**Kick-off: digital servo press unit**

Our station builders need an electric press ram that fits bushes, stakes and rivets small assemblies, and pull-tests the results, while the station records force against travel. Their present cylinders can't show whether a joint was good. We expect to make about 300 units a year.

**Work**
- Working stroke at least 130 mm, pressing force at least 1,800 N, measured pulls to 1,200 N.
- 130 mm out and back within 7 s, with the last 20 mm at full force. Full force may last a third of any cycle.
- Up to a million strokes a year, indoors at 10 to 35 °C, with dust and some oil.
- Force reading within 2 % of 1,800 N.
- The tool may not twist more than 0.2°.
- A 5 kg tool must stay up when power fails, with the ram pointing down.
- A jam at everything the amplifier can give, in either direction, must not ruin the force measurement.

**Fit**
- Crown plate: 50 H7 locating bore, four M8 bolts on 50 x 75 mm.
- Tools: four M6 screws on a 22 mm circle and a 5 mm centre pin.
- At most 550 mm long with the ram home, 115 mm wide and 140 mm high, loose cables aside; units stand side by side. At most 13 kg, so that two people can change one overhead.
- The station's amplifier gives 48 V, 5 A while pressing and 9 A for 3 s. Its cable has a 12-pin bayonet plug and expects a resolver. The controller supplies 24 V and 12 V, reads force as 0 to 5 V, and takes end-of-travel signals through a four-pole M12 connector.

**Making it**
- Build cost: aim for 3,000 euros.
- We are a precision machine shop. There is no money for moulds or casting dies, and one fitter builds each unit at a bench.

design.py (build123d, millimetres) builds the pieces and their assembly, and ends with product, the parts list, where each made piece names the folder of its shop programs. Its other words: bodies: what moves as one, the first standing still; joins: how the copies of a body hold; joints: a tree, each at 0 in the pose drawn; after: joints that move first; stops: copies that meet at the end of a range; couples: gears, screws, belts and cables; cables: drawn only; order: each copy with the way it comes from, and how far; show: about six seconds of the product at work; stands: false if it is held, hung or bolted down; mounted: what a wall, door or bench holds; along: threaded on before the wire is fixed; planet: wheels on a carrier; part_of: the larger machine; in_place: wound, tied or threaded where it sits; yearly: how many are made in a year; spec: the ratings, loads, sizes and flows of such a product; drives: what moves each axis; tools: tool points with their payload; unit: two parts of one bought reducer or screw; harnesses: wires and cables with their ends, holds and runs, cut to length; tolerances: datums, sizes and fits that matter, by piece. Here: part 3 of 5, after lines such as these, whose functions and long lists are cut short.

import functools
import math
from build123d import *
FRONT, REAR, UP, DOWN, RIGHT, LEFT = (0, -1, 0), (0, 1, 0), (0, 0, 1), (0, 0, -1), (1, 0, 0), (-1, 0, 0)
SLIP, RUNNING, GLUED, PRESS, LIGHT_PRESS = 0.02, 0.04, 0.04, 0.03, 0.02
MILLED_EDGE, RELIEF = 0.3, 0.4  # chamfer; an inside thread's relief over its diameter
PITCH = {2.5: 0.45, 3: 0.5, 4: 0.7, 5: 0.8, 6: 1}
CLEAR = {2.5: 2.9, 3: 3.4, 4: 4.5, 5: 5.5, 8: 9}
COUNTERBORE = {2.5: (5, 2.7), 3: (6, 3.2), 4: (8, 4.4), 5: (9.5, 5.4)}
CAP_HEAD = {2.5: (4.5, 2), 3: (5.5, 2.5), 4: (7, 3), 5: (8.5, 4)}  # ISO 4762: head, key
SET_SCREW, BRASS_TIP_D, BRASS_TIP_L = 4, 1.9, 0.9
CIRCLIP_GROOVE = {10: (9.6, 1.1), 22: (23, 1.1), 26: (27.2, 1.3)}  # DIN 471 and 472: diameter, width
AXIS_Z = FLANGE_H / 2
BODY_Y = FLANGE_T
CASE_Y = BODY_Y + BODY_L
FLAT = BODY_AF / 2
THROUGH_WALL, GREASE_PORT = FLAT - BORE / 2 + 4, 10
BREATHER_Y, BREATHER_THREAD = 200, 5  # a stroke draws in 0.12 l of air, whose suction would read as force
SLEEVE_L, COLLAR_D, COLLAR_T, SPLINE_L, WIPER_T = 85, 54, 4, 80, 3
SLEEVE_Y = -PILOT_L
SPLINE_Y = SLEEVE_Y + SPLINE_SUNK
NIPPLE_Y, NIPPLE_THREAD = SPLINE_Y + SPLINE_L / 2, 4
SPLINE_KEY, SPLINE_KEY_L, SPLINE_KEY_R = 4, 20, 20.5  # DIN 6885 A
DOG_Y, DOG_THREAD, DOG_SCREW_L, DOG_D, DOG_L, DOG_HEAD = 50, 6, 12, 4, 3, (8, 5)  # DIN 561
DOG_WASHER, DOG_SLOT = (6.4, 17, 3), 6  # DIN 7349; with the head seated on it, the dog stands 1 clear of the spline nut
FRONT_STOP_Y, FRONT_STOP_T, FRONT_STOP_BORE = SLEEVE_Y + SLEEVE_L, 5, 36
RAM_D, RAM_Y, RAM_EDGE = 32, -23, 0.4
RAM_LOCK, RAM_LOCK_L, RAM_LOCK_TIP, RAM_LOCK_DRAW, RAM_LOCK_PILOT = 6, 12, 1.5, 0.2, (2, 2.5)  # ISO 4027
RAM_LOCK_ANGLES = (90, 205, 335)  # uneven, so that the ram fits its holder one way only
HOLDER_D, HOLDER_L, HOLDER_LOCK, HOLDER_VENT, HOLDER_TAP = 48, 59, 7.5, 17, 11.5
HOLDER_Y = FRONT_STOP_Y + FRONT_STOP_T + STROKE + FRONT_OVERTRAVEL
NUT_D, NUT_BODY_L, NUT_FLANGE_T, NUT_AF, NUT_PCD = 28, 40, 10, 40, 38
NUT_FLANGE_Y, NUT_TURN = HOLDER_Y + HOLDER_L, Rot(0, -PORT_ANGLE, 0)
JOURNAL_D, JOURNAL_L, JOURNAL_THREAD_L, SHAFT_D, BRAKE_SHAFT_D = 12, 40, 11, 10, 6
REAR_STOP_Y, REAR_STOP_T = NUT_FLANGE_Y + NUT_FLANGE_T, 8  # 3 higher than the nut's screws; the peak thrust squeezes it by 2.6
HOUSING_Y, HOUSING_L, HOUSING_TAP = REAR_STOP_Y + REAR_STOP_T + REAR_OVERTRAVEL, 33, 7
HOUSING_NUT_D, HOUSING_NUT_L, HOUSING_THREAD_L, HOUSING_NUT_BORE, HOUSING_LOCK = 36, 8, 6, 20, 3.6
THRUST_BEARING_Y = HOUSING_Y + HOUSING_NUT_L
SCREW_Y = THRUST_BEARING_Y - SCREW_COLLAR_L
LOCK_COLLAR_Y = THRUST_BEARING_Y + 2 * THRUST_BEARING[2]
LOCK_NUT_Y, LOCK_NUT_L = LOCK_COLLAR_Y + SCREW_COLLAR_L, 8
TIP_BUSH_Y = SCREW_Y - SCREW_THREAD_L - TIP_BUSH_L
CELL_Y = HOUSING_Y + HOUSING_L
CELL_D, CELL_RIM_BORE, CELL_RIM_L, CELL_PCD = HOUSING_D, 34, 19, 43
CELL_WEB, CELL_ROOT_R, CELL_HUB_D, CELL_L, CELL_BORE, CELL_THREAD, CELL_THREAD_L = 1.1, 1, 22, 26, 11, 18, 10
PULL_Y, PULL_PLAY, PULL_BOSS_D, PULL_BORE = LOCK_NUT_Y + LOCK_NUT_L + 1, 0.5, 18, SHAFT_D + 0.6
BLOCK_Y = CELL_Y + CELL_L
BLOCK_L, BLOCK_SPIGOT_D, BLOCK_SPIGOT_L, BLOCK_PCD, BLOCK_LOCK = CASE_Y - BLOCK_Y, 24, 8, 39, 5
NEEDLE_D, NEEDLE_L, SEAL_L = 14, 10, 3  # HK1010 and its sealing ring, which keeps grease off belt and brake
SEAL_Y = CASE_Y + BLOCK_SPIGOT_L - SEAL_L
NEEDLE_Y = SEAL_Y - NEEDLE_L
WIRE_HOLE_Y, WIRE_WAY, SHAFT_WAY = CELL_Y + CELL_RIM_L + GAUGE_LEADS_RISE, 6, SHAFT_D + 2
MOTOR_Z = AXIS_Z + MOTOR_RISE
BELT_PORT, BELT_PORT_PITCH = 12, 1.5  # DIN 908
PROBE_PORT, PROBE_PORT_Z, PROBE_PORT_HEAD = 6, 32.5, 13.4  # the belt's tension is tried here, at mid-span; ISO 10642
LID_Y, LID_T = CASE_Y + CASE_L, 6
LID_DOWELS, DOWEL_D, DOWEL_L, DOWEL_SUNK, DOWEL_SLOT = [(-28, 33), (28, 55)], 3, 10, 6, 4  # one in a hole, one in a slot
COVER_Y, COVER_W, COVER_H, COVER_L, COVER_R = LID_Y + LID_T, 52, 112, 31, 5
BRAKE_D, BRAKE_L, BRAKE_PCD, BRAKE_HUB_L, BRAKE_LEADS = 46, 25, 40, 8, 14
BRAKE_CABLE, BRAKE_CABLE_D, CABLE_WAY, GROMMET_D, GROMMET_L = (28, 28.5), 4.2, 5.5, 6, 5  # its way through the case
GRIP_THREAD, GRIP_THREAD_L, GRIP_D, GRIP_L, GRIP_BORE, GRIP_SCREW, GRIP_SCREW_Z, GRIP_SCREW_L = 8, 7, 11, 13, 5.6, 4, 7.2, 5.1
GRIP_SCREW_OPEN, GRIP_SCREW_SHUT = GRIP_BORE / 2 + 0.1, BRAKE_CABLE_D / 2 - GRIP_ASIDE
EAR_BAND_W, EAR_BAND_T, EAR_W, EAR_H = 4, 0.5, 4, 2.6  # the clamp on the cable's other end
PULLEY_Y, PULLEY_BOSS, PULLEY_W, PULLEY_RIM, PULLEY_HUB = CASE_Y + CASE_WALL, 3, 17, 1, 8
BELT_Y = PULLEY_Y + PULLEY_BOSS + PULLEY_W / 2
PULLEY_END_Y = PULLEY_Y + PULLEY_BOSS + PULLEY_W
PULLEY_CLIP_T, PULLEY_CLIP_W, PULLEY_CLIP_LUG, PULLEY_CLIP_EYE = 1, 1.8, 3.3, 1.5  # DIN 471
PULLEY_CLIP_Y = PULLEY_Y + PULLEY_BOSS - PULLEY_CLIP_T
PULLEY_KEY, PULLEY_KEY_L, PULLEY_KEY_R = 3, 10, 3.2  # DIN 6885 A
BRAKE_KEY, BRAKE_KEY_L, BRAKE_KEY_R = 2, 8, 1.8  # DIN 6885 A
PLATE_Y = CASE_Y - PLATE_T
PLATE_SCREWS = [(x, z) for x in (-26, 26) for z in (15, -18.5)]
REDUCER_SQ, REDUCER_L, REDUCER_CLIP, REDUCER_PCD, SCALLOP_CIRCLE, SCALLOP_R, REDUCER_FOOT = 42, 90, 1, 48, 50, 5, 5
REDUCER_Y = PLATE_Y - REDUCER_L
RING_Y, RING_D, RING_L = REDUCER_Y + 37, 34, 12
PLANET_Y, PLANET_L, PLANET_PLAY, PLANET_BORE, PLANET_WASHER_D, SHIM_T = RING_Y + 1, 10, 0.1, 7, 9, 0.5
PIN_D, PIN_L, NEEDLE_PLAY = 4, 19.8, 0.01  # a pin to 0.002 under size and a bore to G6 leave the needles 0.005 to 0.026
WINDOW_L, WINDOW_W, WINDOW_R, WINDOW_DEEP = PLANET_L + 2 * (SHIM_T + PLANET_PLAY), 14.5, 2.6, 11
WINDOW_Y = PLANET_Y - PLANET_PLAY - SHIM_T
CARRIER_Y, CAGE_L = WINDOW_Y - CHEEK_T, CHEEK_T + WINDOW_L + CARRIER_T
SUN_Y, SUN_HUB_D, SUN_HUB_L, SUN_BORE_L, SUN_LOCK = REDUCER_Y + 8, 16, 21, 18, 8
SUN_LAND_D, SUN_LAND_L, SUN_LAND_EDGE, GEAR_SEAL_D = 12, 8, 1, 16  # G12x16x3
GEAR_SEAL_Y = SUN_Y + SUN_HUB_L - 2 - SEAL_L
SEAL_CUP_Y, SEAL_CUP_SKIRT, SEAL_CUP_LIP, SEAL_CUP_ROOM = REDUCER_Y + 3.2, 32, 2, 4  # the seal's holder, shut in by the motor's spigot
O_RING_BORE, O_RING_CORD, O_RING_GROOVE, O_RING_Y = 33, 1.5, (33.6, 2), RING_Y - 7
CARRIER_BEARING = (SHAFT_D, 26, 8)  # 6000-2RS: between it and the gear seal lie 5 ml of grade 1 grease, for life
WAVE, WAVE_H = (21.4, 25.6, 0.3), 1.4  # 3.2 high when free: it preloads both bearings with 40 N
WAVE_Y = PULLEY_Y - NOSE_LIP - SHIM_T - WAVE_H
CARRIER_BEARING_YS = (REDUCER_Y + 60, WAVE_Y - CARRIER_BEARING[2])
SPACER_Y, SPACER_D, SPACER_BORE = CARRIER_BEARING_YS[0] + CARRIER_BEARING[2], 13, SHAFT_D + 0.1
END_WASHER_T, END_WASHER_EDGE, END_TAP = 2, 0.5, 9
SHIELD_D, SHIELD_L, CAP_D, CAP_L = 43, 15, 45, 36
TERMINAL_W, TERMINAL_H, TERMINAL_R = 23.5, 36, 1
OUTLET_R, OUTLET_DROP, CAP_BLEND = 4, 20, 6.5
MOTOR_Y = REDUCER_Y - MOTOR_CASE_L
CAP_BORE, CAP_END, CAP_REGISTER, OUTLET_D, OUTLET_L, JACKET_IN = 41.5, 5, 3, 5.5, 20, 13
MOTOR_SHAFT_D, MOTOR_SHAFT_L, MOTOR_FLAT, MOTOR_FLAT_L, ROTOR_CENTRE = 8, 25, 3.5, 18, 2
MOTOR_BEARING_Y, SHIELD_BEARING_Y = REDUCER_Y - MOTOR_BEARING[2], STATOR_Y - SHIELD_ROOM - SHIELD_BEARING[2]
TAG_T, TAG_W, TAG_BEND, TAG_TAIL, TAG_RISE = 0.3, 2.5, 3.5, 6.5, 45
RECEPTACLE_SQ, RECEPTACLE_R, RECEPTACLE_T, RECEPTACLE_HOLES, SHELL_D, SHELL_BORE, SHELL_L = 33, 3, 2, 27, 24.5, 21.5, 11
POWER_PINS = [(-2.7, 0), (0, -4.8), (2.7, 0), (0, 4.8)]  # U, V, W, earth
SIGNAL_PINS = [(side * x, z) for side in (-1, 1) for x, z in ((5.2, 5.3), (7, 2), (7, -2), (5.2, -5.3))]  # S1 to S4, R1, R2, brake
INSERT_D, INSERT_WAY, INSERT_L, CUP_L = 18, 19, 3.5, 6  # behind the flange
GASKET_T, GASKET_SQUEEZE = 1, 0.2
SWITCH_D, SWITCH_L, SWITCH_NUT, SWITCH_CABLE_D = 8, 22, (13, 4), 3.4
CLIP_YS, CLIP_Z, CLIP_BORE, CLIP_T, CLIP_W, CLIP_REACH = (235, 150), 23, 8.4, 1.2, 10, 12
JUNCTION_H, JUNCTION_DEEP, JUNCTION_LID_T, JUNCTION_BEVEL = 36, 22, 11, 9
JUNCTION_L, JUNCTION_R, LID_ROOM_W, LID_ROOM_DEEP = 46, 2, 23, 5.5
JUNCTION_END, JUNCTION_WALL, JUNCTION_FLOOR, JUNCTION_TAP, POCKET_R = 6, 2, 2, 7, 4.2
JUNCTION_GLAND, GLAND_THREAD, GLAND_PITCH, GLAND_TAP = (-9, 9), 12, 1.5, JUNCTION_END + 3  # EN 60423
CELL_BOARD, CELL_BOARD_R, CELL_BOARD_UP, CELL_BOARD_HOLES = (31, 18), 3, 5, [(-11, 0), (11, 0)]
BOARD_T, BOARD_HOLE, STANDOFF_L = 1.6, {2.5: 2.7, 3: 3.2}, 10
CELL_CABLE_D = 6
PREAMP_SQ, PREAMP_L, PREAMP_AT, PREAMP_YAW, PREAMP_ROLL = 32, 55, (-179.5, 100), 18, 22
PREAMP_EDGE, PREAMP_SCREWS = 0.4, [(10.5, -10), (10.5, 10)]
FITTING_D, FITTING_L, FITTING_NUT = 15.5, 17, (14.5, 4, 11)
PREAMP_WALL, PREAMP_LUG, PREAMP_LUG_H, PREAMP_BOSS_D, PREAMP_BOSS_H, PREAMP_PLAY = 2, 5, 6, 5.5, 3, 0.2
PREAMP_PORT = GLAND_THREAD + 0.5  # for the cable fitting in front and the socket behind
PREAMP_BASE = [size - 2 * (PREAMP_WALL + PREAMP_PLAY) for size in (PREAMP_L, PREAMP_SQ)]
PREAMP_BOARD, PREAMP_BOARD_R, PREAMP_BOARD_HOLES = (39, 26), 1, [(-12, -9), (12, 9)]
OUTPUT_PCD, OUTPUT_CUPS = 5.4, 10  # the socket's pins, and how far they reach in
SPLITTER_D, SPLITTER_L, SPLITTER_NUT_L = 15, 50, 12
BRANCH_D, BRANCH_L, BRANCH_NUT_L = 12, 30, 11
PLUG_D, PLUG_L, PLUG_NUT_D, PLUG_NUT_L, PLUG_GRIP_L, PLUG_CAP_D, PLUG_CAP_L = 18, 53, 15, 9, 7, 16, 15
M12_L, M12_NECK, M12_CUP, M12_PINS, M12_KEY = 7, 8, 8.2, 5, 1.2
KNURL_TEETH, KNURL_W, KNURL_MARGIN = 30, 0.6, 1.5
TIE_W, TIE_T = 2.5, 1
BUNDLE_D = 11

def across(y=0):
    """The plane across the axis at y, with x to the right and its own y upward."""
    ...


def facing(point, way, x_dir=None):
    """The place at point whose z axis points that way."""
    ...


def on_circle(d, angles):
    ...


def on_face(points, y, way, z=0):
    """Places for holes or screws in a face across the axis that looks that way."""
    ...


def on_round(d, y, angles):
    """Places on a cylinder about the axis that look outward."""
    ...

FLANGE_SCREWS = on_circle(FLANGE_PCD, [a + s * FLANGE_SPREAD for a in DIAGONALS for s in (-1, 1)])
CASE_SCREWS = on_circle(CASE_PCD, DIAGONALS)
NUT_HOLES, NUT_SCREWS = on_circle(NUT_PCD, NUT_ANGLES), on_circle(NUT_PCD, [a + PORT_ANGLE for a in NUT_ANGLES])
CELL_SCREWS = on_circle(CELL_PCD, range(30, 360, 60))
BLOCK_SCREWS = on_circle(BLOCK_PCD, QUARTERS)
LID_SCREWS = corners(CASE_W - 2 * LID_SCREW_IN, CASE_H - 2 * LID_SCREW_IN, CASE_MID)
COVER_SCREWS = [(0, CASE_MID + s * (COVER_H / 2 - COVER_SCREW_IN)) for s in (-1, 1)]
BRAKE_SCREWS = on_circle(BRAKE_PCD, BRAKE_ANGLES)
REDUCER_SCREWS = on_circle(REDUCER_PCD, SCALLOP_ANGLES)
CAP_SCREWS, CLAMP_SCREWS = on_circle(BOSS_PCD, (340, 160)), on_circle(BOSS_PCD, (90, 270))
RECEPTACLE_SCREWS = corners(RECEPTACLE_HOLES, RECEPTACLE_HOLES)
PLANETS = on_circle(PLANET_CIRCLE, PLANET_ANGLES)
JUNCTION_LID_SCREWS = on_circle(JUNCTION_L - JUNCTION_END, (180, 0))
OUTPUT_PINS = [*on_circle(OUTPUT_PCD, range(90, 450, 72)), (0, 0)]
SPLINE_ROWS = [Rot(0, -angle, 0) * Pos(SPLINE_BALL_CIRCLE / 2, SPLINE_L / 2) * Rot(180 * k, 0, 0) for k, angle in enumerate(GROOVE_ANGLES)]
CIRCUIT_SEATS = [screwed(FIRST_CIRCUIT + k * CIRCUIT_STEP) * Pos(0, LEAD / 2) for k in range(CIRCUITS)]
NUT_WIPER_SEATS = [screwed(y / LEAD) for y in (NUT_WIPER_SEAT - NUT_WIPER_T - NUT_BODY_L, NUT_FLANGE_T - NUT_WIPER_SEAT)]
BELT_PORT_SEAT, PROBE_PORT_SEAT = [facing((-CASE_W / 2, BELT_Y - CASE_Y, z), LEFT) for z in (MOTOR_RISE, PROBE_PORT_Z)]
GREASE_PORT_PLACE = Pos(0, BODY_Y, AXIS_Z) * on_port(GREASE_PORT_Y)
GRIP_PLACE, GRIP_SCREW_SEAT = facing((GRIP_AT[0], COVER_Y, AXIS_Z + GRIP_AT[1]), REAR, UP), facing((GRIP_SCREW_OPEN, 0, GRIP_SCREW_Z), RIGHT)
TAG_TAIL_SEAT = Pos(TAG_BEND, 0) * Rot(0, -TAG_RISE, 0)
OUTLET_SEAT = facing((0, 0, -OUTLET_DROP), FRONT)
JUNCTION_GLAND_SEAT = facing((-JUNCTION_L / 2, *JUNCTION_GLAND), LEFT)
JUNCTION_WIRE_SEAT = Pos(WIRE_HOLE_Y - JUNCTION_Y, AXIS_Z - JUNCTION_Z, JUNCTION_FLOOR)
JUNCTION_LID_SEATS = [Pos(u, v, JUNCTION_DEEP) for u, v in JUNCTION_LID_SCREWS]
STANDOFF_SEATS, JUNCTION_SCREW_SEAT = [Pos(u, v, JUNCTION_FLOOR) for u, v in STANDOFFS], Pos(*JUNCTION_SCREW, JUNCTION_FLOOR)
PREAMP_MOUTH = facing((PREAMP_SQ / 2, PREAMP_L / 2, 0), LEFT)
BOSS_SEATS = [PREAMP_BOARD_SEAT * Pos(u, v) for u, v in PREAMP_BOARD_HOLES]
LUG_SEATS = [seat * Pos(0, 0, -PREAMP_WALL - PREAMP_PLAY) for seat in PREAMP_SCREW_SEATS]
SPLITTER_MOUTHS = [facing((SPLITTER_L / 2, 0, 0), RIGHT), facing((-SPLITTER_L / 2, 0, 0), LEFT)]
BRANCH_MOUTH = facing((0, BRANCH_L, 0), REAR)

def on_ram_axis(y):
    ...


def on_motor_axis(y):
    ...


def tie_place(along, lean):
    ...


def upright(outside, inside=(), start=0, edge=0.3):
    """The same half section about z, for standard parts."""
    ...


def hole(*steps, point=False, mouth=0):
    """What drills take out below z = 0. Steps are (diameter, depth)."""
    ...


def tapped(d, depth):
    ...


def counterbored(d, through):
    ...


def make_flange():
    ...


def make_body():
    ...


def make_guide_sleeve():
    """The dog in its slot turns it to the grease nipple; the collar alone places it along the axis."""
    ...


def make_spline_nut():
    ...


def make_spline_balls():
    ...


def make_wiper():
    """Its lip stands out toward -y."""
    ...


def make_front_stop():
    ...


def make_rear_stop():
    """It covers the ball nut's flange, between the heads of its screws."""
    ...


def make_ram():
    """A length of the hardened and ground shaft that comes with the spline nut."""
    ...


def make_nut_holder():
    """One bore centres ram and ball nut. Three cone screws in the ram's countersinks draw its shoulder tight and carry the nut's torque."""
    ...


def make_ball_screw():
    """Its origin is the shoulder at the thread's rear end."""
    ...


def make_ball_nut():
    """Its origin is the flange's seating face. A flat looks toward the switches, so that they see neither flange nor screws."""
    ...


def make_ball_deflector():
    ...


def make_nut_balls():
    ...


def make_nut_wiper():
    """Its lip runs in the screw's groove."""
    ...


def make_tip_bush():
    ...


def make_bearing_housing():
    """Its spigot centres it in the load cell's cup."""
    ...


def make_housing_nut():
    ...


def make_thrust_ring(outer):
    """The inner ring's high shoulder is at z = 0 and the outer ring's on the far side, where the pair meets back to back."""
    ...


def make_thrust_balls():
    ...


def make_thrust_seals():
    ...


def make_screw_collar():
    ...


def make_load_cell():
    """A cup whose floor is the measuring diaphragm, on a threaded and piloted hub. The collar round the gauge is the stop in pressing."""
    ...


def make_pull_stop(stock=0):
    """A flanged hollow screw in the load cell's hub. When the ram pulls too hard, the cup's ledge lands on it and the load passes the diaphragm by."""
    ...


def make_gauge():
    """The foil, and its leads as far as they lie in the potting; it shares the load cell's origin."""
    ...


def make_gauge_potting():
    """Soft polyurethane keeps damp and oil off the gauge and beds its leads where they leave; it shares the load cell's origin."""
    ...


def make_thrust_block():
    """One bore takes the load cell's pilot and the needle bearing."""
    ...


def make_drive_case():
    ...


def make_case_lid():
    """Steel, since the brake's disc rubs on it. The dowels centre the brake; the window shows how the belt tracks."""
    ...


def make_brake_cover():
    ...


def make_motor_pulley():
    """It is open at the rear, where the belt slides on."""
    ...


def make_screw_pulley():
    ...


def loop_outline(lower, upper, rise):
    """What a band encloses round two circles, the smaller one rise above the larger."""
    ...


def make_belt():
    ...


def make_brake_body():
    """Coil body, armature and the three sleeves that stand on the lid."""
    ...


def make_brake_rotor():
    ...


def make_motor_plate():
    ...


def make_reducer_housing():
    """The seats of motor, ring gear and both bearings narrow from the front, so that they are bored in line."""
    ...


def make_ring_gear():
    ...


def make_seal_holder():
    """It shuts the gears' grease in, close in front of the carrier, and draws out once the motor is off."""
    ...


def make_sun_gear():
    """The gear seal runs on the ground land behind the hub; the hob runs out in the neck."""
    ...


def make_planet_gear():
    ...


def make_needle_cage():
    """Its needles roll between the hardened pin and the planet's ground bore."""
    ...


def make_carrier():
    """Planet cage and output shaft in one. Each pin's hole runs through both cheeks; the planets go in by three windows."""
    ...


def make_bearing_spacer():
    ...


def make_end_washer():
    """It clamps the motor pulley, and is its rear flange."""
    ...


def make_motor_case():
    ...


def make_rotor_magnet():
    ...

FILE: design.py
def cap_outline():
    with BuildSketch() as outline:
        Circle(CAP_D / 2)
        RectangleRounded(TERMINAL_W, TERMINAL_H, TERMINAL_R, align=(Align.MIN, Align.CENTER))
        with Locations((0, -OUTLET_DROP)):
            Circle(OUTLET_R)
        fillet([v for v in outline.vertices() if math.isclose(math.hypot(v.X, v.Y), CAP_D / 2)], CAP_BLEND)
    return outline.sketch


def make_motor_cap():
    """The receptacle hides its two screws; the brake's cable leaves under it."""
    with BuildPart() as cap:
        extrude(across() * cap_outline(), CAP_L, dir=REAR)
        chamfer(cap.edges().filter_by(Plane.XZ), MILLED_EDGE)
        with Locations(facing((0, CAP_L, 0), REAR)):
            add(hole((CAP_BORE, CAP_L - CAP_END), (INSERT_WAY, CAP_L), mouth=MILLED_EDGE), mode=Mode.SUBTRACT)
        with Locations(*on_face(CAP_SCREWS, 0, FRONT)):
            add(counterbored(2.5, CAP_END), mode=Mode.SUBTRACT)
        with Locations(*on_face(RECEPTACLE_SCREWS, 0, FRONT)):
            add(hole((3, CAP_END + 2 * PITCH[3])), mode=Mode.SUBTRACT)
        with Locations(OUTLET_SEAT):
            add(hole((OUTLET_D, OUTLET_L)), mode=Mode.SUBTRACT)
    return cap.part


def receptacle_flange(bore):
    with BuildSketch() as flange:
        RectangleRounded(RECEPTACLE_SQ, RECEPTACLE_SQ, RECEPTACLE_R)
        Circle(bore / 2, mode=Mode.SUBTRACT)
        with Locations(*RECEPTACLE_SCREWS):
            Circle(1.6, mode=Mode.SUBTRACT)
    return flange.sketch


def make_receptacle_gasket():
    with BuildPart() as gasket:
        extrude(receptacle_flange(INSERT_WAY), GASKET_T)
    return gasket.part


def make_receptacle_shell():
    with BuildPart() as shell:
        extrude(receptacle_flange(SHELL_BORE), RECEPTACLE_T)
        revolve(upright([(SHELL_D, SHELL_L)], [(SHELL_BORE, SHELL_L)]), Axis.Z)
        with Locations((0, 0, SHELL_L - 3)):  # bayonet pins
            with PolarLocations(SHELL_D / 2, 3, 60):
                Cylinder(1, 2.6, rotation=(0, 90, 0))
        with Locations((SHELL_BORE / 2, 0, SHELL_L)):  # master keyway
            Box(1.4, 3, 12, mode=Mode.SUBTRACT)
    return shell.part


def make_receptacle_insert():
    with BuildPart() as insert:
        revolve(upright([(INSERT_D, 0), (SHELL_BORE, 4)], start=-INSERT_L, edge=0), Axis.Z)
        add(make_receptacle_pins(), mode=Mode.SUBTRACT)
    return insert.part


def make_receptacle_pins():
    """They end in solder cups behind the insert."""
    with BuildPart() as pins:
        with BuildSketch(Plane.XY.offset(-CUP_L)):
            for points, d in ((POWER_PINS, 1.6), (SIGNAL_PINS, 1)):
                with Locations(*points):
                    Circle(d / 2)
        extrude(amount=CUP_L + SHELL_L - 1)
    return pins.part


# Boxes and boards


def make_junction_box():
    with BuildPart() as box:
        with BuildSketch():
            RectangleRounded(JUNCTION_L, JUNCTION_H, JUNCTION_R)
        extrude(amount=JUNCTION_DEEP)
        with BuildSketch(Plane.XY.offset(JUNCTION_FLOOR)):
            RectangleRounded(JUNCTION_L - 2 * JUNCTION_END, JUNCTION_H - 2 * JUNCTION_WALL, POCKET_R)
        extrude(amount=JUNCTION_DEEP, mode=Mode.SUBTRACT)
        with Locations(*STANDOFF_SEATS, JUNCTION_SCREW_SEAT):
            add(hole((CLEAR[3], JUNCTION_FLOOR)), mode=Mode.SUBTRACT)
        with Locations(JUNCTION_WIRE_SEAT):
            add(hole((WIRE_WAY, JUNCTION_FLOOR)), mode=Mode.SUBTRACT)
        with Locations(JUNCTION_GLAND_SEAT):
            add(hole((GLAND_THREAD, GLAND_TAP)), mode=Mode.SUBTRACT)
        with Locations(*JUNCTION_LID_SEATS):
            add(tapped(3, JUNCTION_TAP), mode=Mode.SUBTRACT)
    return box.part


def make_plate(size, r, t, holes, d):
    with BuildPart() as plate:
        with BuildSketch():
            RectangleRounded(*size, r)
            with Locations(*holes):
                Circle(d / 2, mode=Mode.SUBTRACT)
        extrude(amount=t)
    return plate.part


def make_junction_lid():
    """The leads turn over the board in its hollow."""
    with BuildPart() as lid:
        with BuildSketch(Plane.YZ) as gable:
            Rectangle(JUNCTION_H, JUNCTION_LID_T, align=(Align.CENTER, Align.MIN))
            chamfer(gable.vertices().group_by(Axis.Y)[-1], JUNCTION_BEVEL)
        extrude(amount=JUNCTION_L / 2, both=True)
        with BuildSketch():
            RectangleRounded(JUNCTION_L, JUNCTION_H, JUNCTION_R)
            with Locations(*JUNCTION_LID_SCREWS):
                Circle(CLEAR[3] / 2, mode=Mode.SUBTRACT)
        extrude(amount=JUNCTION_LID_T, mode=Mode.INTERSECT)
        with BuildSketch():
            RectangleRounded(JUNCTION_L - 2 * JUNCTION_END, LID_ROOM_W, POCKET_R)
        extrude(amount=LID_ROOM_DEEP, mode=Mode.SUBTRACT)
    return lid.part


def make_compensation_board():
    return make_plate(CELL_BOARD, CELL_BOARD_R, BOARD_T, CELL_BOARD_HOLES, BOARD_HOLE[3])


def make_preamp_board():
    return make_plate(PREAMP_BOARD, PREAMP_BOARD_R, BOARD_T, PREAMP_BOARD_HOLES, BOARD_HOLE[2.5])


def make_preamp_cover():
    """Open toward +x, where the base goes in."""
    with BuildPart() as cover:
        Box(PREAMP_SQ, PREAMP_L, PREAMP_SQ, align=(Align.CENTER, Align.MIN, Align.CENTER))
        chamfer(cover.edges(), PREAMP_EDGE)
        with BuildSketch(PREAMP_MOUTH):
            RectangleRounded(PREAMP_L - 2 * PREAMP_WALL, PREAMP_SQ - 2 * PREAMP_WALL, POCKET_R)
        extrude(amount=PREAMP_SQ - PREAMP_WALL, mode=Mode.SUBTRACT)
        with BuildSketch(across()):
            Circle(PREAMP_PORT / 2)
            with Locations(*PREAMP_SCREWS):
                Circle(CLEAR[2.5] / 2)
        extrude(amount=PREAMP_L, dir=REAR, mode=Mode.SUBTRACT)
    return cover.part


def make_preamp_base():
    """It shares the cover's origin."""
    length, width = PREAMP_BASE
    with BuildPart() as base:
        with BuildSketch(PREAMP_MOUTH):
            RectangleRounded(length, width, POCKET_R - PREAMP_PLAY)
        extrude(amount=PREAMP_WALL + PREAMP_LUG_H)
        with BuildSketch(Plane(PREAMP_MOUTH).offset(PREAMP_WALL)):
            Rectangle(length - 2 * PREAMP_LUG, width)
        extrude(amount=PREAMP_LUG_H, mode=Mode.SUBTRACT)
        with Locations(*BOSS_SEATS):
            Cylinder(PREAMP_BOSS_D / 2, PREAMP_BOSS_H, align=(Align.CENTER, Align.CENTER, Align.MAX))
            add(hole((2.5, PREAMP_BOSS_H + PREAMP_WALL)), mode=Mode.SUBTRACT)
        with Locations(*LUG_SEATS):
            add(hole((2.5, PREAMP_LUG)), mode=Mode.SUBTRACT)
    return base.part


# Bought electrical parts


def make_switch():
    """A threaded barrel; its face lies on z = 0."""
    return make_pin(SWITCH_D, SWITCH_L)


def make_gland():
    with BuildPart() as gland:
        revolve(upright([(12, 5.5), (16.8, 22, 2)], [(CELL_CABLE_D, 22)], start=-8), Axis.Z)
        with BuildSketch():
            RegularPolygon(7.5, 6, major_radius=False)
            Circle(5, mode=Mode.SUBTRACT)
        extrude(amount=3.5)
    return gland.part


def make_cable_fitting():
    nut_d, start, end = FITTING_NUT
    with BuildPart() as fitting:
        revolve(upright([(12, 0), (FITTING_D, 3), (13, start), (nut_d, end), (12, FITTING_L, 1)], [(CELL_CABLE_D, FITTING_L)], start=-6), Axis.Z)
        with BuildSketch():  # grip notches
            with PolarLocations(FITTING_D / 2 + 0.3, 8):
                Circle(0.9)
        extrude(amount=3, mode=Mode.SUBTRACT)
        extrude(knurl(nut_d, start), end - start - KNURL_MARGIN, mode=Mode.SUBTRACT)
    return fitting.part


def make_panel_nut(af, t, d=12):
    with BuildPart() as nut:
        with BuildSketch():
            RegularPolygon(af / 2, 6, major_radius=False, rotation=30)
            Circle(d / 2, mode=Mode.SUBTRACT)
        extrude(amount=t)
    return nut.part


def make_output_socket():
    """The panel's back lies on z = 0."""
    with BuildPart() as socket:
        revolve(upright([(12, -2), (15, 0), (12, 9.5)], start=-6.5), Axis.Z)
        with Locations((0, 0, 9.5)):
            add(hole((9.6, 8.5)), mode=Mode.SUBTRACT)
        with BuildSketch(Plane.XY.offset(-OUTPUT_CUPS)):
            with Locations(*OUTPUT_PINS):
                Circle(0.5)
        extrude(amount=17)
    return socket.part


def make_grommet(d, length, head, high):
    with BuildPart() as grommet:
        revolve(upright([(d, 0), (head, high, 1)], [(BRAKE_CABLE_D, high, 0)], start=-length), Axis.Z)
    return grommet.part


def make_cord_grip():
    with BuildPart() as grip:
        revolve(upright([(GRIP_THREAD, 0), (GRIP_D, GRIP_L)], [(GRIP_BORE, GRIP_L)], start=-GRIP_THREAD_L), Axis.Z)
        with BuildSketch(GRIP_SCREW_SEAT * Pos(0, 0, -GRIP_SCREW_OPEN)):
            Circle(GRIP_SCREW / 2)
        extrude(amount=GRIP_D, mode=Mode.SUBTRACT)
    return grip.part


def make_grip_screw():
    """As supplied, clear of the bore; it shares the grip's origin."""
    with BuildPart() as screw:
        with BuildSketch(GRIP_SCREW_SEAT):
            Circle(GRIP_SCREW / 2)
        extrude(amount=GRIP_SCREW_L)
        with Locations(GRIP_SCREW_SEAT * Pos(0, 0, GRIP_SCREW_L)):
            Box(2 * GRIP_SCREW, 0.8, 2.4, mode=Mode.SUBTRACT)
    return screw.part


def make_ear_clamp():
    """Pinched shut on the cable's jacket; the ear stands toward +x."""
    with BuildPart() as clamp:
        with BuildSketch():
            for wall, mode in ((0, Mode.ADD), (EAR_BAND_T, Mode.SUBTRACT)):
                Circle(BRAKE_CABLE_D / 2 + EAR_BAND_T - wall, mode=mode)
                Rectangle(BRAKE_CABLE_D / 2 + EAR_H, 3 * EAR_BAND_T - 2 * wall, align=(Align.MIN, Align.CENTER), mode=mode)
                with Locations((BRAKE_CABLE_D / 2 + EAR_H - EAR_BAND_T, 0)):
                    SlotOverall(EAR_W - 2 * wall, 4 * EAR_BAND_T - 2 * wall, rotation=90, mode=mode)
        extrude(amount=EAR_BAND_W)
    return clamp.part


def make_earth_tag():
    """Its tail rises toward +x."""
    with BuildPart() as tag:
        with BuildSketch():
            Circle(2.4)
            Rectangle(TAG_BEND, TAG_W, align=(Align.MIN, Align.CENTER))
            Circle(1.35, mode=Mode.SUBTRACT)
        extrude(amount=TAG_T)
        with BuildSketch(TAG_TAIL_SEAT) as tail:
            Rectangle(TAG_TAIL, TAG_W, align=(Align.MIN, Align.CENTER))
            fillet(tail.vertices().group_by(Axis.X)[-1], 1.2)
            with Locations((TAG_TAIL - TAG_W / 2, 0)):
                Circle(0.6, mode=Mode.SUBTRACT)
        extrude(amount=TAG_T)
    return tag.part


def make_wire_grommet(d, length):
    with BuildPart() as grommet:
        revolve(upright([(d, 0), (d + 1.5, 1)], [(d - 1.4, 1)], start=-length, edge=0.2), Axis.Z)
    return grommet.part


def make_clip():
    """Its legs lie on z = 0, the cable runs along x, the screw is at +y."""
    r = CLIP_BORE / 2 + CLIP_T
    with BuildPart() as clip:
        with BuildSketch(Plane.YZ):
            Rectangle(CLIP_REACH + 5, 2 * CLIP_T, align=Align.MIN)
            with Locations((0, r)):
                Circle(r)
                Circle(CLIP_BORE / 2, mode=Mode.SUBTRACT)
        extrude(amount=CLIP_W / 2, both=True)
        fillet(clip.edges().filter_by(Axis.Z).group_by(Axis.Y)[-1], 4)
        with Locations((0, CLIP_REACH, 2 * CLIP_T)):
            add(hole((CLEAR[3], 2 * CLIP_T)), mode=Mode.SUBTRACT)
    return clip.part


def make_splitter():
    """Two M12 sockets along x, and an M12 plug on the branch along +y."""
    with BuildPart() as splitter:
        Cylinder(SPLITTER_D / 2, SPLITTER_L - 2 * SPLITTER_NUT_L, rotation=(0, 90, 0))
        with Locations(*SPLITTER_MOUTHS):
            add(Pos(0, 0, -M12_L) * hole((10, 1), (M12_NECK, SPLITTER_NUT_L)))
        with Locations(BRANCH_MOUTH):
            add(hole((10, 1), (M12_NECK + 1, BRANCH_NUT_L), (BRANCH_D, BRANCH_L)))
            add(hole((M12_CUP, M12_L)), mode=Mode.SUBTRACT)
        with BuildSketch(Plane(BRANCH_MOUTH).offset(-M12_L)):
            with PolarLocations(M12_PINS / 2, 4, 45):
                Circle(0.5)
            with Locations((0, -M12_CUP / 2)):
                Rectangle(M12_KEY, M12_KEY)
        extrude(amount=M12_L - 1)
    return splitter.part


def knurl(d, z):
    """The grooves of a straight knurl that begins at z."""
    with BuildSketch(Plane.XY.offset(z)) as grooves:
        with PolarLocations(d / 2, KNURL_TEETH, 180 / KNURL_TEETH):
            Rectangle(KNURL_W, KNURL_W, rotation=45)
    return grooves.sketch


def make_splitter_nut():
    d = SPLITTER_D - 0.5
    with BuildPart() as nut:
        revolve(upright([(d, 0)], [(M12_NECK, -M12_L - 1), (12, 0)], start=-SPLITTER_NUT_L, edge=0.4), Axis.Z)
        extrude(knurl(d, KNURL_MARGIN - SPLITTER_NUT_L), SPLITTER_NUT_L - 2 * KNURL_MARGIN, mode=Mode.SUBTRACT)
    return nut.part


def make_branch_nut():
    with BuildPart() as nut:
        revolve(upright([(13.5, 2 - BRANCH_NUT_L), (11, 3 - BRANCH_NUT_L), (12, 0)], [(M12_NECK + 1, -1, 0), (10, 0, 0)], start=-BRANCH_NUT_L), Axis.Z)
    return nut.part


def make_plug_body():
    """Field-wired M12 plug; z = 0 is the socket's mouth."""
    grip, cap = PLUG_NUT_L + PLUG_GRIP_L, PLUG_L - PLUG_CAP_L
    with BuildPart() as plug:
        revolve(upright([(10, 1 - M12_L, 0), (M12_NECK, PLUG_NUT_L), (PLUG_D + 1, grip), (PLUG_D, cap), (PLUG_CAP_D - 3, cap + 1)], start=-M12_L), Axis.Z)
        with BuildSketch(Plane.XZ):
            with BuildLine():
                rim = Polyline((PLUG_CAP_D / 3, PLUG_L), (0, PLUG_L), (0, cap + 1), (PLUG_CAP_D / 2, cap + 1), (PLUG_CAP_D / 2, cap + 3))
                TangentArc(rim @ 1, rim @ 0, tangent=rim % 1)
            make_face()
        revolve(axis=Axis.Z)
        extrude(knurl(PLUG_D + 1, PLUG_NUT_L), PLUG_GRIP_L, mode=Mode.SUBTRACT)
        with PolarLocations(PLUG_CAP_D / 2 - 1, 16):  # the cap's flutes
            with Locations((0, 0, PLUG_L - 3)):
                Box(2, 0.9, PLUG_CAP_L, rotation=(0, -16, 0), mode=Mode.SUBTRACT)
    return plug.part


def make_plug_nut():
    with BuildPart() as nut:
        revolve(upright([(12, 0), (13, 1), (PLUG_NUT_D, PLUG_NUT_L)], [(M12_NECK, PLUG_NUT_L)], start=1 - M12_L, edge=0.4), Axis.Z)
        extrude(knurl(PLUG_NUT_D, 1 + KNURL_MARGIN), PLUG_NUT_L, mode=Mode.SUBTRACT)
    return nut.part


def make_tie(d, rider=0, head=0):
    """Closed round a body of d, and round a cable that rides on it at +y."""
    with BuildPart() as tie:
        for out, mode in ((TIE_T, Mode.ADD), (0, Mode.SUBTRACT)):
            if rider:
                extrude(loop_outline(d / 2 + out, rider / 2 + out, (d + rider) / 2), TIE_W / 2, both=True, mode=mode)
            else:
                Cylinder(d / 2 + out, TIE_W, mode=mode)
        with PolarLocations((d + TIE_T) / 2, 1, head):
            Box(3.2, 4.2, 4.4, align=(Align.MIN, Align.CENTER, Align.CENTER))
    return tie.part


def lead_tie(d, along, lean, head):
    return tie_place(along, lean) * make_tie(d, SWITCH_CABLE_D, head)


# Standard parts, along z


def make_socket_screw(steps, start, key, depth):
    with BuildPart() as screw:
        revolve(upright(steps, start=start), Axis.Z)
        with BuildSketch(Plane.XY.offset(steps[-1][1])):
            RegularPolygon(key / 2, 6, major_radius=False)
        extrude(amount=-depth, mode=Mode.SUBTRACT)
    return screw.part


@functools.cache
def make_cap_screw(d, length):
    head, key = CAP_HEAD[d]
    return make_socket_screw([(d, 0), (head, d, 0.2)], -length, key, 0.55 * d)


@functools.cache
def make_set_screw(length):
    return make_socket_screw([(SET_SCREW, 0)], -length, 2, 2)

@functools.cache
def make_tipped_screw(length):
    """Its brass tip beds into a thread at z = 0 and locks it without marring it."""
    return make_socket_screw([(BRASS_TIP_D, BRASS_TIP_L - PRESS, 0.1), (SET_SCREW, length - PRESS)], -PRESS, 2, 0.3 * length)


@functools.cache
def make_cone_screw():
    """Its point of 90 degrees begins at z = 0."""
    cone = (RAM_LOCK - RAM_LOCK_TIP) / 2
    with BuildPart() as screw:
        add(make_socket_screw([(RAM_LOCK, RAM_LOCK_L - cone, 0)], -cone, 3, 3.5))
        chamfer(screw.edges().sort_by(Axis.Z)[0], cone)
    return screw.part


def make_countersunk_screw(d, length, head, key):
    with BuildPart() as screw:
        add(hole((d, length), mouth=(head - d) / 2))
        chamfer(screw.edges().sort_by(Axis.Z)[0], 0.1 * d)
        with BuildSketch():
            RegularPolygon(key / 2, 6, major_radius=False)
        extrude(amount=-0.44 * d, mode=Mode.SUBTRACT)
    return screw.part


def make_dog_screw():
    with BuildPart() as screw:
        revolve(upright([(DOG_D - RUNNING, DOG_L - DOG_SCREW_L), (DOG_THREAD, 1)], start=-DOG_SCREW_L), Axis.Z)
        with BuildSketch():
            RegularPolygon(DOG_HEAD[0] / 2, 6, major_radius=False)
        extrude(amount=DOG_HEAD[1])
    return screw.part


def make_screw_plug(d, length, collar):
    return make_socket_screw([(d, 0), (collar, 3)], -length, d / 2, 5)


@functools.cache
def make_pan_screw(d, length):
    head, high = {2.5: (5, 2.1), 3: (5.6, 2.4)}[d]
    with BuildPart() as screw:
        revolve(upright([(d, 0), (head, high, 0)], start=-length), Axis.Z)
        fillet(screw.edges().group_by(Axis.Z)[-1], high / 2)
        with Locations((0, 0, high)):
            Box(d, 0.6, high, mode=Mode.SUBTRACT)
            Box(0.6, d, high, mode=Mode.SUBTRACT)
    return screw.part


@functools.cache
def make_washer(bore, d, t):
    with BuildPart() as washer:
        revolve(upright([(d, t)], [(bore, t)], edge=0), Axis.Z)
    return washer.part


@functools.cache
def make_pin(d, length):
    with BuildPart() as pin:
        revolve(upright([(d, length)]), Axis.Z)
    return pin.part


@functools.cache
def make_key(w, length):
    with BuildPart() as key:
        with BuildSketch():
            SlotOverall(length, w)
        extrude(amount=w)
    return key.part


@functools.cache
def make_bearing_ring(size, outer):
    bore, d, w = size
    between = round(bore + 0.32 * (d - bore), 1)
    with BuildPart() as ring:
        revolve(upright([(d, w)], [(between, w, 0)]) if outer else upright([(between, w, 0)], [(bore, w)]), Axis.Z)
    return ring.part


def make_needle_bearing():
    with BuildPart() as bearing:
        revolve(upright([(NEEDLE_D, NEEDLE_L)], [(SHAFT_D + 0.03, NEEDLE_L)]), Axis.Z)
    return bearing.part


def make_o_ring():
    with BuildPart() as ring:
        Torus((O_RING_BORE + O_RING_CORD) / 2, O_RING_CORD / 2)
    return ring.part


def make_shaft_seal(bore, d):
    """Its lip points toward the grease, at z = 0."""
    shaft, seat = bore / 2, d / 2
    with BuildPart() as seal:
        with BuildSketch(Plane.XZ):
            shell = [(seat - 0.7, SEAL_L - 0.8), (seat - 0.7, 0), (seat, 0), (seat, SEAL_L)]
            Polygon(*shell, (shaft + 0.5, SEAL_L), (shaft - 0.04, 0.8), (shaft + 0.5, 0.5), (shaft + 0.9, SEAL_L - 0.8), align=None)
        revolve(axis=Axis.Z)
    return seal.part


def make_wave_washer(bore, d, t, high):
    def rim(size):
        angles, wave = range(0, 360, 10), (high - t) / 2
        return Edge.make_spline([(*at, wave + wave * math.cos(math.radians(3 * a))) for at, a in zip(on_circle(size, angles), angles)], periodic=True)

    with BuildPart() as washer:
        extrude(Face.make_surface_from_curves(rim(bore), rim(d)), t, dir=UP)
    return washer.part


def make_circlip(bore):
    d, w = CIRCLIP_GROOVE[bore]
    r, eyes = d / 2, on_circle(bore - 4.2, (245, 295))
    with BuildPart() as clip:
        with BuildSketch():
            Circle(r)
            with Locations((0, -0.6)):
                Circle(r - 2.2, mode=Mode.SUBTRACT)
            Rectangle(2 * eyes[1][0], r, align=(Align.CENTER, Align.MAX), mode=Mode.SUBTRACT)
            with Locations(*eyes):
                Circle(2)
                Circle(1, mode=Mode.SUBTRACT)
        extrude(amount=w - 0.1)
    return clip.part


def make_shaft_circlip():
    r = CIRCLIP_GROOVE[SHAFT_D][0] / 2
    eyes = on_circle(2 * r + PULLEY_CLIP_LUG, (245, 295))
    with BuildPart() as clip:
        with BuildSketch():
            with Locations((0, 0.2 * PULLEY_CLIP_W)):
                Circle(r + 0.8 * PULLEY_CLIP_W)
            Rectangle(2 * eyes[1][0], 2 * r, align=(Align.CENTER, Align.MAX), mode=Mode.SUBTRACT)
            with Locations(*eyes):
                Circle(PULLEY_CLIP_EYE)
                Circle(PULLEY_CLIP_EYE / 2, mode=Mode.SUBTRACT)
            Circle(r, mode=Mode.SUBTRACT)
        extrude(amount=PULLEY_CLIP_T)
    return clip.part


def make_lock_nut():
    with BuildPart() as nut:
        revolve(upright([(17, 0.5, 0), (22, LOCK_NUT_L)], [(JOURNAL_D, LOCK_NUT_L)]), Axis.Z)
        with PolarLocations(11, 4):
            Box(4, 3, 2 * LOCK_NUT_L, mode=Mode.SUBTRACT)
    return nut.part


def make_e_clip():
    with BuildPart() as clip:
        with BuildSketch():
            Circle(8)
            Circle(4, mode=Mode.SUBTRACT)
            Rectangle(8, 5, align=(Align.MIN, Align.CENTER), mode=Mode.SUBTRACT)
        extrude(amount=1)
    return clip.part


@functools.cache
def make_standoff():
    with BuildPart() as standoff:
        with BuildSketch():
            RegularPolygon(2.75, 6, major_radius=False)
        extrude(amount=STANDOFF_L)
        add(hole((3, 8)))
        with Locations((0, 0, STANDOFF_L)):
            add(hole((3, 6)), mode=Mode.SUBTRACT)
    return standoff.part


def make_breather():
    with BuildPart() as breather:
        revolve(upright([(BREATHER_THREAD, 0), (6.5, 4.5, 1)], start=-4), Axis.Z)
        with BuildSketch():
            RegularPolygon(4, 6, major_radius=False)
        extrude(amount=3)
        with Locations((0, 0, 3)):  # the porous cap lies over this way
            add(hole((2.5, 7)), mode=Mode.SUBTRACT)
    return breather.part


def make_nipple():
    with BuildPart() as nipple:
        revolve(upright([(NIPPLE_THREAD, 1), (2.6, 5.5), (3.6, 9, 0.9)], start=-5), Axis.Z)
        with BuildSketch():
            RegularPolygon(2.75, 6, major_radius=False)
        extrude(amount=3.5)
        Cylinder(0.6, 20, mode=Mode.SUBTRACT)
    return nipple.part


if __name__ == "__main__":
    m4x16, m3x10, m2_5x6, switch_nut = make_cap_screw(4, 16), make_pan_screw(3, 10), make_pan_screw(2.5, 6), make_panel_nut(*SWITCH_NUT, SWITCH_D)
    wiper, collar, planet, switch, clip = make_wiper(), make_screw_collar(), make_planet_gear(), make_switch(), make_clip()
    plug_body, plug_nut, bundle_tie, magnet = make_plug_body(), make_plug_nut(), make_tie(BUNDLE_D), make_rotor_magnet()
    spline_balls, nut_balls, deflector, nut_wiper = make_spline_balls(), make_nut_balls(), make_ball_deflector(), make_nut_wiper()
    thrust_seats = [facing((0, THRUST_BEARING_Y, AXIS_Z), REAR), facing((0, LOCK_COLLAR_Y, AXIS_Z), FRONT)]
    carrier_seats = [facing((0, y, MOTOR_Z), REAR) for y in CARRIER_BEARING_YS]
    motor_seat, shield_seat = [facing((0, y, MOTOR_Z), REAR) for y in (MOTOR_BEARING_Y, SHIELD_BEARING_Y)]
    assembly = Compound(children=[
        on_ram_axis(BODY_Y) * make_body(),  # Body-1
        on_ram_axis(0) * make_flange(),  # Flange-1
        *[p * m4x16 for p in on_face(FLANGE_SCREWS, COUNTERBORE[4][1], FRONT, AXIS_Z)],  # Flange screw
        on_ram_axis(SLEEVE_Y) * make_guide_sleeve(),  # Guide sleeve-1
        on_ram_axis(SPLINE_Y) * make_spline_nut(),  # Ball spline nut-1
        *[on_ram_axis(SPLINE_Y) * row * spline_balls for row in SPLINE_ROWS],  # Spline balls
        *[on_ram_axis(SPLINE_Y + k * SPLINE_L) * Rot(0, 0, 180 * k) * wiper for k in range(2)],  # Wiper
        facing((0, NIPPLE_Y, AXIS_Z - SPLINE_KEY_R), DOWN, REAR) * make_key(SPLINE_KEY, SPLINE_KEY_L),  # Spline key-1
        facing((FLAT, DOG_Y, AXIS_Z), RIGHT) * make_washer(*DOG_WASHER),  # Dog washer-1
        facing((FLAT + DOG_WASHER[2], DOG_Y, AXIS_Z), RIGHT) * make_dog_screw(),  # Dog screw, thread lock-1
        facing((0, NIPPLE_Y, AXIS_Z + FLAT), UP) * make_nipple(),  # Grease nipple-1
        facing((0, BREATHER_Y, AXIS_Z - FLAT), DOWN) * make_breather(),  # Breather-1
        GREASE_PORT_PLACE * make_washer(10.2, 13.5, 1),  # Sealing ring-1
        GREASE_PORT_PLACE * Pos(0, 0, 1) * make_screw_plug(GREASE_PORT, 8, 14),  # Grease port plug-1
        on_ram_axis(FRONT_STOP_Y) * make_front_stop(),  # Front stop-1

        on_ram_axis(RAM_Y) * make_ram(),  # Ram-1
        on_ram_axis(HOLDER_Y) * make_nut_holder(),  # Nut holder-1
        *[on_ram_axis(HOLDER_Y) * p * make_cone_screw() for p in on_round(NUT_D + 2 * RAM_LOCK_DRAW, HOLDER_LOCK, RAM_LOCK_ANGLES)],  # Cone screw, thread lock
        on_ram_axis(NUT_FLANGE_Y) * NUT_TURN * make_ball_nut(),  # Ball nut-1
        *[on_ram_axis(NUT_FLANGE_Y) * NUT_TURN * seat * nut_balls for seat in CIRCUIT_SEATS],  # Ball circuit
        *[on_ram_axis(NUT_FLANGE_Y) * NUT_TURN * seat * deflector for seat in CIRCUIT_SEATS],  # Ball deflector
        *[on_ram_axis(NUT_FLANGE_Y) * NUT_TURN * seat * nut_wiper for seat in NUT_WIPER_SEATS],  # Nut wiper
        *[p * make_cap_screw(5, 20) for p in on_face(NUT_SCREWS, NUT_FLANGE_Y + NUT_FLANGE_T, REAR, AXIS_Z)],  # Nut screw, thread lock
        on_ram_axis(REAR_STOP_Y) * NUT_TURN * make_rear_stop(),  # Rear stop-1
        on_ram_axis(SCREW_Y) * make_ball_screw(),  # Ball screw-1
        on_ram_axis(TIP_BUSH_Y) * make_tip_bush(),  # Tip bush-1
        facing((0, TIP_BUSH_Y, AXIS_Z), FRONT) * make_e_clip(),  # Tip clip-1

        on_ram_axis(HOUSING_Y) * make_bearing_housing(),  # Bearing housing-1
        on_ram_axis(HOUSING_Y) * make_housing_nut(),  # Housing nut-1
        facing((0, HOUSING_Y + HOUSING_LOCK, AXIS_Z + HOUSING_NUT_D / 2), UP) * make_tipped_screw(5),  # Housing set screw-1
        *[p * make_thrust_ring(True) for p in thrust_seats],  # Thrust bearing outer
        *[p * make_thrust_ring(False) for p in thrust_seats],  # Thrust bearing inner
        *[p * make_thrust_balls() for p in thrust_seats],  # Thrust bearing balls
        *[p * make_thrust_seals() for p in thrust_seats],  # Thrust bearing seals
        *[on_ram_axis(y) * collar for y in (SCREW_Y, LOCK_COLLAR_Y)],  # Screw collar
        facing((0, LOCK_NUT_Y, AXIS_Z), REAR) * make_lock_nut(),  # Lock nut-1
        on_ram_axis(CELL_Y) * make_load_cell(),  # Load cell-1
        on_ram_axis(PULL_Y) * make_pull_stop(),  # Pull stop, thread lock-1
        on_ram_axis(CELL_Y) * make_gauge(),  # Strain gauge-1
        on_ram_axis(CELL_Y) * make_gauge_potting(),  # Gauge potting-1
        *[p * make_cap_screw(3, 25) for p in on_face(CELL_SCREWS, CELL_Y + CELL_RIM_L, REAR, AXIS_Z)],  # Cell screw
        on_ram_axis(BLOCK_Y) * make_thrust_block(),  # Thrust block-1
        facing((0, BLOCK_Y + BLOCK_LOCK, AXIS_Z + CELL_THREAD / 2), UP) * make_tipped_screw(5),  # Cell set screw-1
        facing((0, NEEDLE_Y, AXIS_Z), REAR) * make_needle_bearing(),  # Needle bearing-1
        facing((0, SEAL_Y, AXIS_Z), REAR) * make_shaft_seal(SHAFT_D, NEEDLE_D),  # Shaft seal-1

        on_ram_axis(CASE_Y) * make_drive_case(),  # Drive case-1
        *[p * make_cap_screw(4, 10) for p in on_face(BLOCK_SCREWS, PULLEY_Y - COUNTERBORE[4][1], REAR, AXIS_Z)],  # Block screw
        *[p * make_cap_screw(5, 16) for p in on_face(CASE_SCREWS, PULLEY_Y - COUNTERBORE[5][1], REAR, AXIS_Z)],  # Case screw
        on_ram_axis(CASE_Y) * BELT_PORT_SEAT * make_screw_plug(BELT_PORT, 12, 17),  # Inspection plug-1
        on_ram_axis(CASE_Y) * PROBE_PORT_SEAT * make_countersunk_screw(PROBE_PORT, 10, PROBE_PORT_HEAD, 4),  # Probe port screw-1
        facing((0, PULLEY_CLIP_Y, AXIS_Z), REAR) * make_shaft_circlip(),  # Pulley circlip-1
        on_ram_axis(PULLEY_Y + PULLEY_BOSS) * make_screw_pulley(),  # Screw pulley-1
        facing((0, PULLEY_END_Y + PULLEY_HUB / 2, AXIS_Z + SHAFT_D / 2 + 5), UP) * make_set_screw(5),  # Pulley set screw, thread lock-1
        on_motor_axis(PULLEY_Y + PULLEY_BOSS) * make_motor_pulley(),  # Motor pulley-1
        *[facing((0, BELT_Y, z + PULLEY_KEY_R), UP, REAR) * make_key(PULLEY_KEY, PULLEY_KEY_L) for z in (AXIS_Z, MOTOR_Z)],  # Pulley key
        on_ram_axis(BELT_Y) * make_belt(),  # Belt-1
        on_ram_axis(LID_Y) * make_case_lid(),  # Case lid-1
        *[p * make_pin(DOWEL_D, DOWEL_L) for p in on_face(LID_DOWELS, LID_Y - DOWEL_SUNK, REAR, AXIS_Z)],  # Lid dowel
        *[p * make_cap_screw(3, 10) for p in on_face(LID_SCREWS, COVER_Y - COUNTERBORE[3][1], REAR, AXIS_Z)],  # Lid screw
        on_ram_axis(COVER_Y) * make_brake_body(),  # Brake body-1
        on_ram_axis(COVER_Y) * make_brake_rotor(),  # Brake rotor-1
        facing((0, COVER_Y + BRAKE_HUB_L / 2, AXIS_Z + BRAKE_KEY_R), UP, REAR) * make_key(BRAKE_KEY, BRAKE_KEY_L),  # Brake key-1
        *[p * make_cap_screw(3, 30) for p in on_face(BRAKE_SCREWS, COVER_Y + BRAKE_L, REAR, AXIS_Z)],  # Brake screw
        on_ram_axis(COVER_Y) * make_brake_cover(),  # Brake cover-1
        *[p * make_cap_screw(4, 35) for p in on_face(COVER_SCREWS, COVER_Y + COVER_L, REAR, AXIS_Z)],  # Cover screw
        on_face([BRAKE_CABLE], CASE_Y, FRONT, AXIS_Z)[0] * make_grommet(GROMMET_D, GROMMET_L, 7.5, 6),  # Grommet-1
        GRIP_PLACE * make_cord_grip(),  # Cord grip-1
        GRIP_PLACE * Pos(GRIP_SCREW_SHUT - GRIP_SCREW_OPEN, 0) * make_grip_screw(),  # Cord grip screw-1

        on_motor_axis(PLATE_Y) * make_motor_plate(),  # Motor plate-1
        *[p * make_washer(4.3, 9, 0.8) for p in on_face(PLATE_SCREWS, PLATE_Y, FRONT, MOTOR_Z)],  # Plate washer
        *[p * m4x16 for p in on_face(PLATE_SCREWS, PLATE_Y - 0.8, FRONT, MOTOR_Z)],  # Plate screw
        on_motor_axis(REDUCER_Y) * make_reducer_housing(),  # Reducer housing-1
        *[p * make_cap_screw(4, 10) for p in on_face(REDUCER_SCREWS, PLATE_Y - REDUCER_FOOT, FRONT, MOTOR_Z)],  # Reducer screw, thread lock
        on_motor_axis(RING_Y) * make_ring_gear(),  # Ring gear-1
        facing((0, RING_Y + RING_L / 2, MOTOR_Z - RING_D / 2 - 4), DOWN) * make_set_screw(4),  # Ring set screw, thread lock-1
        on_motor_axis(SEAL_CUP_Y) * make_seal_holder(),  # Seal holder-1
        facing((0, O_RING_Y, MOTOR_Z), REAR) * make_o_ring(),  # O-ring-1
        facing((0, GEAR_SEAL_Y + SEAL_L, MOTOR_Z), FRONT) * make_shaft_seal(SUN_LAND_D, GEAR_SEAL_D),  # Gear seal-1
        on_motor_axis(SUN_Y) * make_sun_gear(),  # Sun gear-1
        facing((0, SUN_Y + SUN_LOCK, MOTOR_Z + MOTOR_FLAT + 5), UP) * make_set_screw(5),  # Sun set screw, thread lock-1
        *[Location((x, PLANET_Y, MOTOR_Z + z)) * planet for x, z in PLANETS],  # Planet gear
        *[Location((x, PLANET_Y, MOTOR_Z + z)) * make_needle_cage() for x, z in PLANETS],  # Planet needle bearing
        *[p * make_pin(PIN_D, PIN_L) for p in on_face(PLANETS, CARRIER_Y, REAR, MOTOR_Z)],  # Planet pin
        *[p * make_washer(PIN_D + 0.1, PLANET_WASHER_D, SHIM_T) for y in (WINDOW_Y + WINDOW_L - SHIM_T, WINDOW_Y) for p in on_face(PLANETS, y, REAR, MOTOR_Z)],  # Planet washer
        on_motor_axis(CARRIER_Y) * make_carrier(),  # Carrier-1
        *[p * make_bearing_ring(CARRIER_BEARING, True) for p in carrier_seats],  # Carrier bearing outer
        *[p * make_bearing_ring(CARRIER_BEARING, False) for p in carrier_seats],  # Carrier bearing inner
        facing((0, CARRIER_BEARING_YS[0], MOTOR_Z), FRONT) * make_circlip(CARRIER_BEARING[1]),  # Bearing circlip-1
        facing((0, WAVE_Y, MOTOR_Z), REAR) * make_wave_washer(*WAVE, WAVE_H),  # Wave washer-1
        facing((0, WAVE_Y + WAVE_H, MOTOR_Z), REAR) * make_washer(19, CARRIER_BEARING[1] - 0.2, SHIM_T),  # Nose shim-1
        on_motor_axis(SPACER_Y) * make_bearing_spacer(),  # Bearing spacer-1
        on_motor_axis(PULLEY_END_Y) * make_end_washer(),  # End washer-1
        facing((0, PULLEY_END_Y + END_WASHER_T, MOTOR_Z), REAR) * make_cap_screw(3, 10),  # End screw, thread lock-1

        on_motor_axis(MOTOR_Y) * make_motor_case(),  # Motor case-1
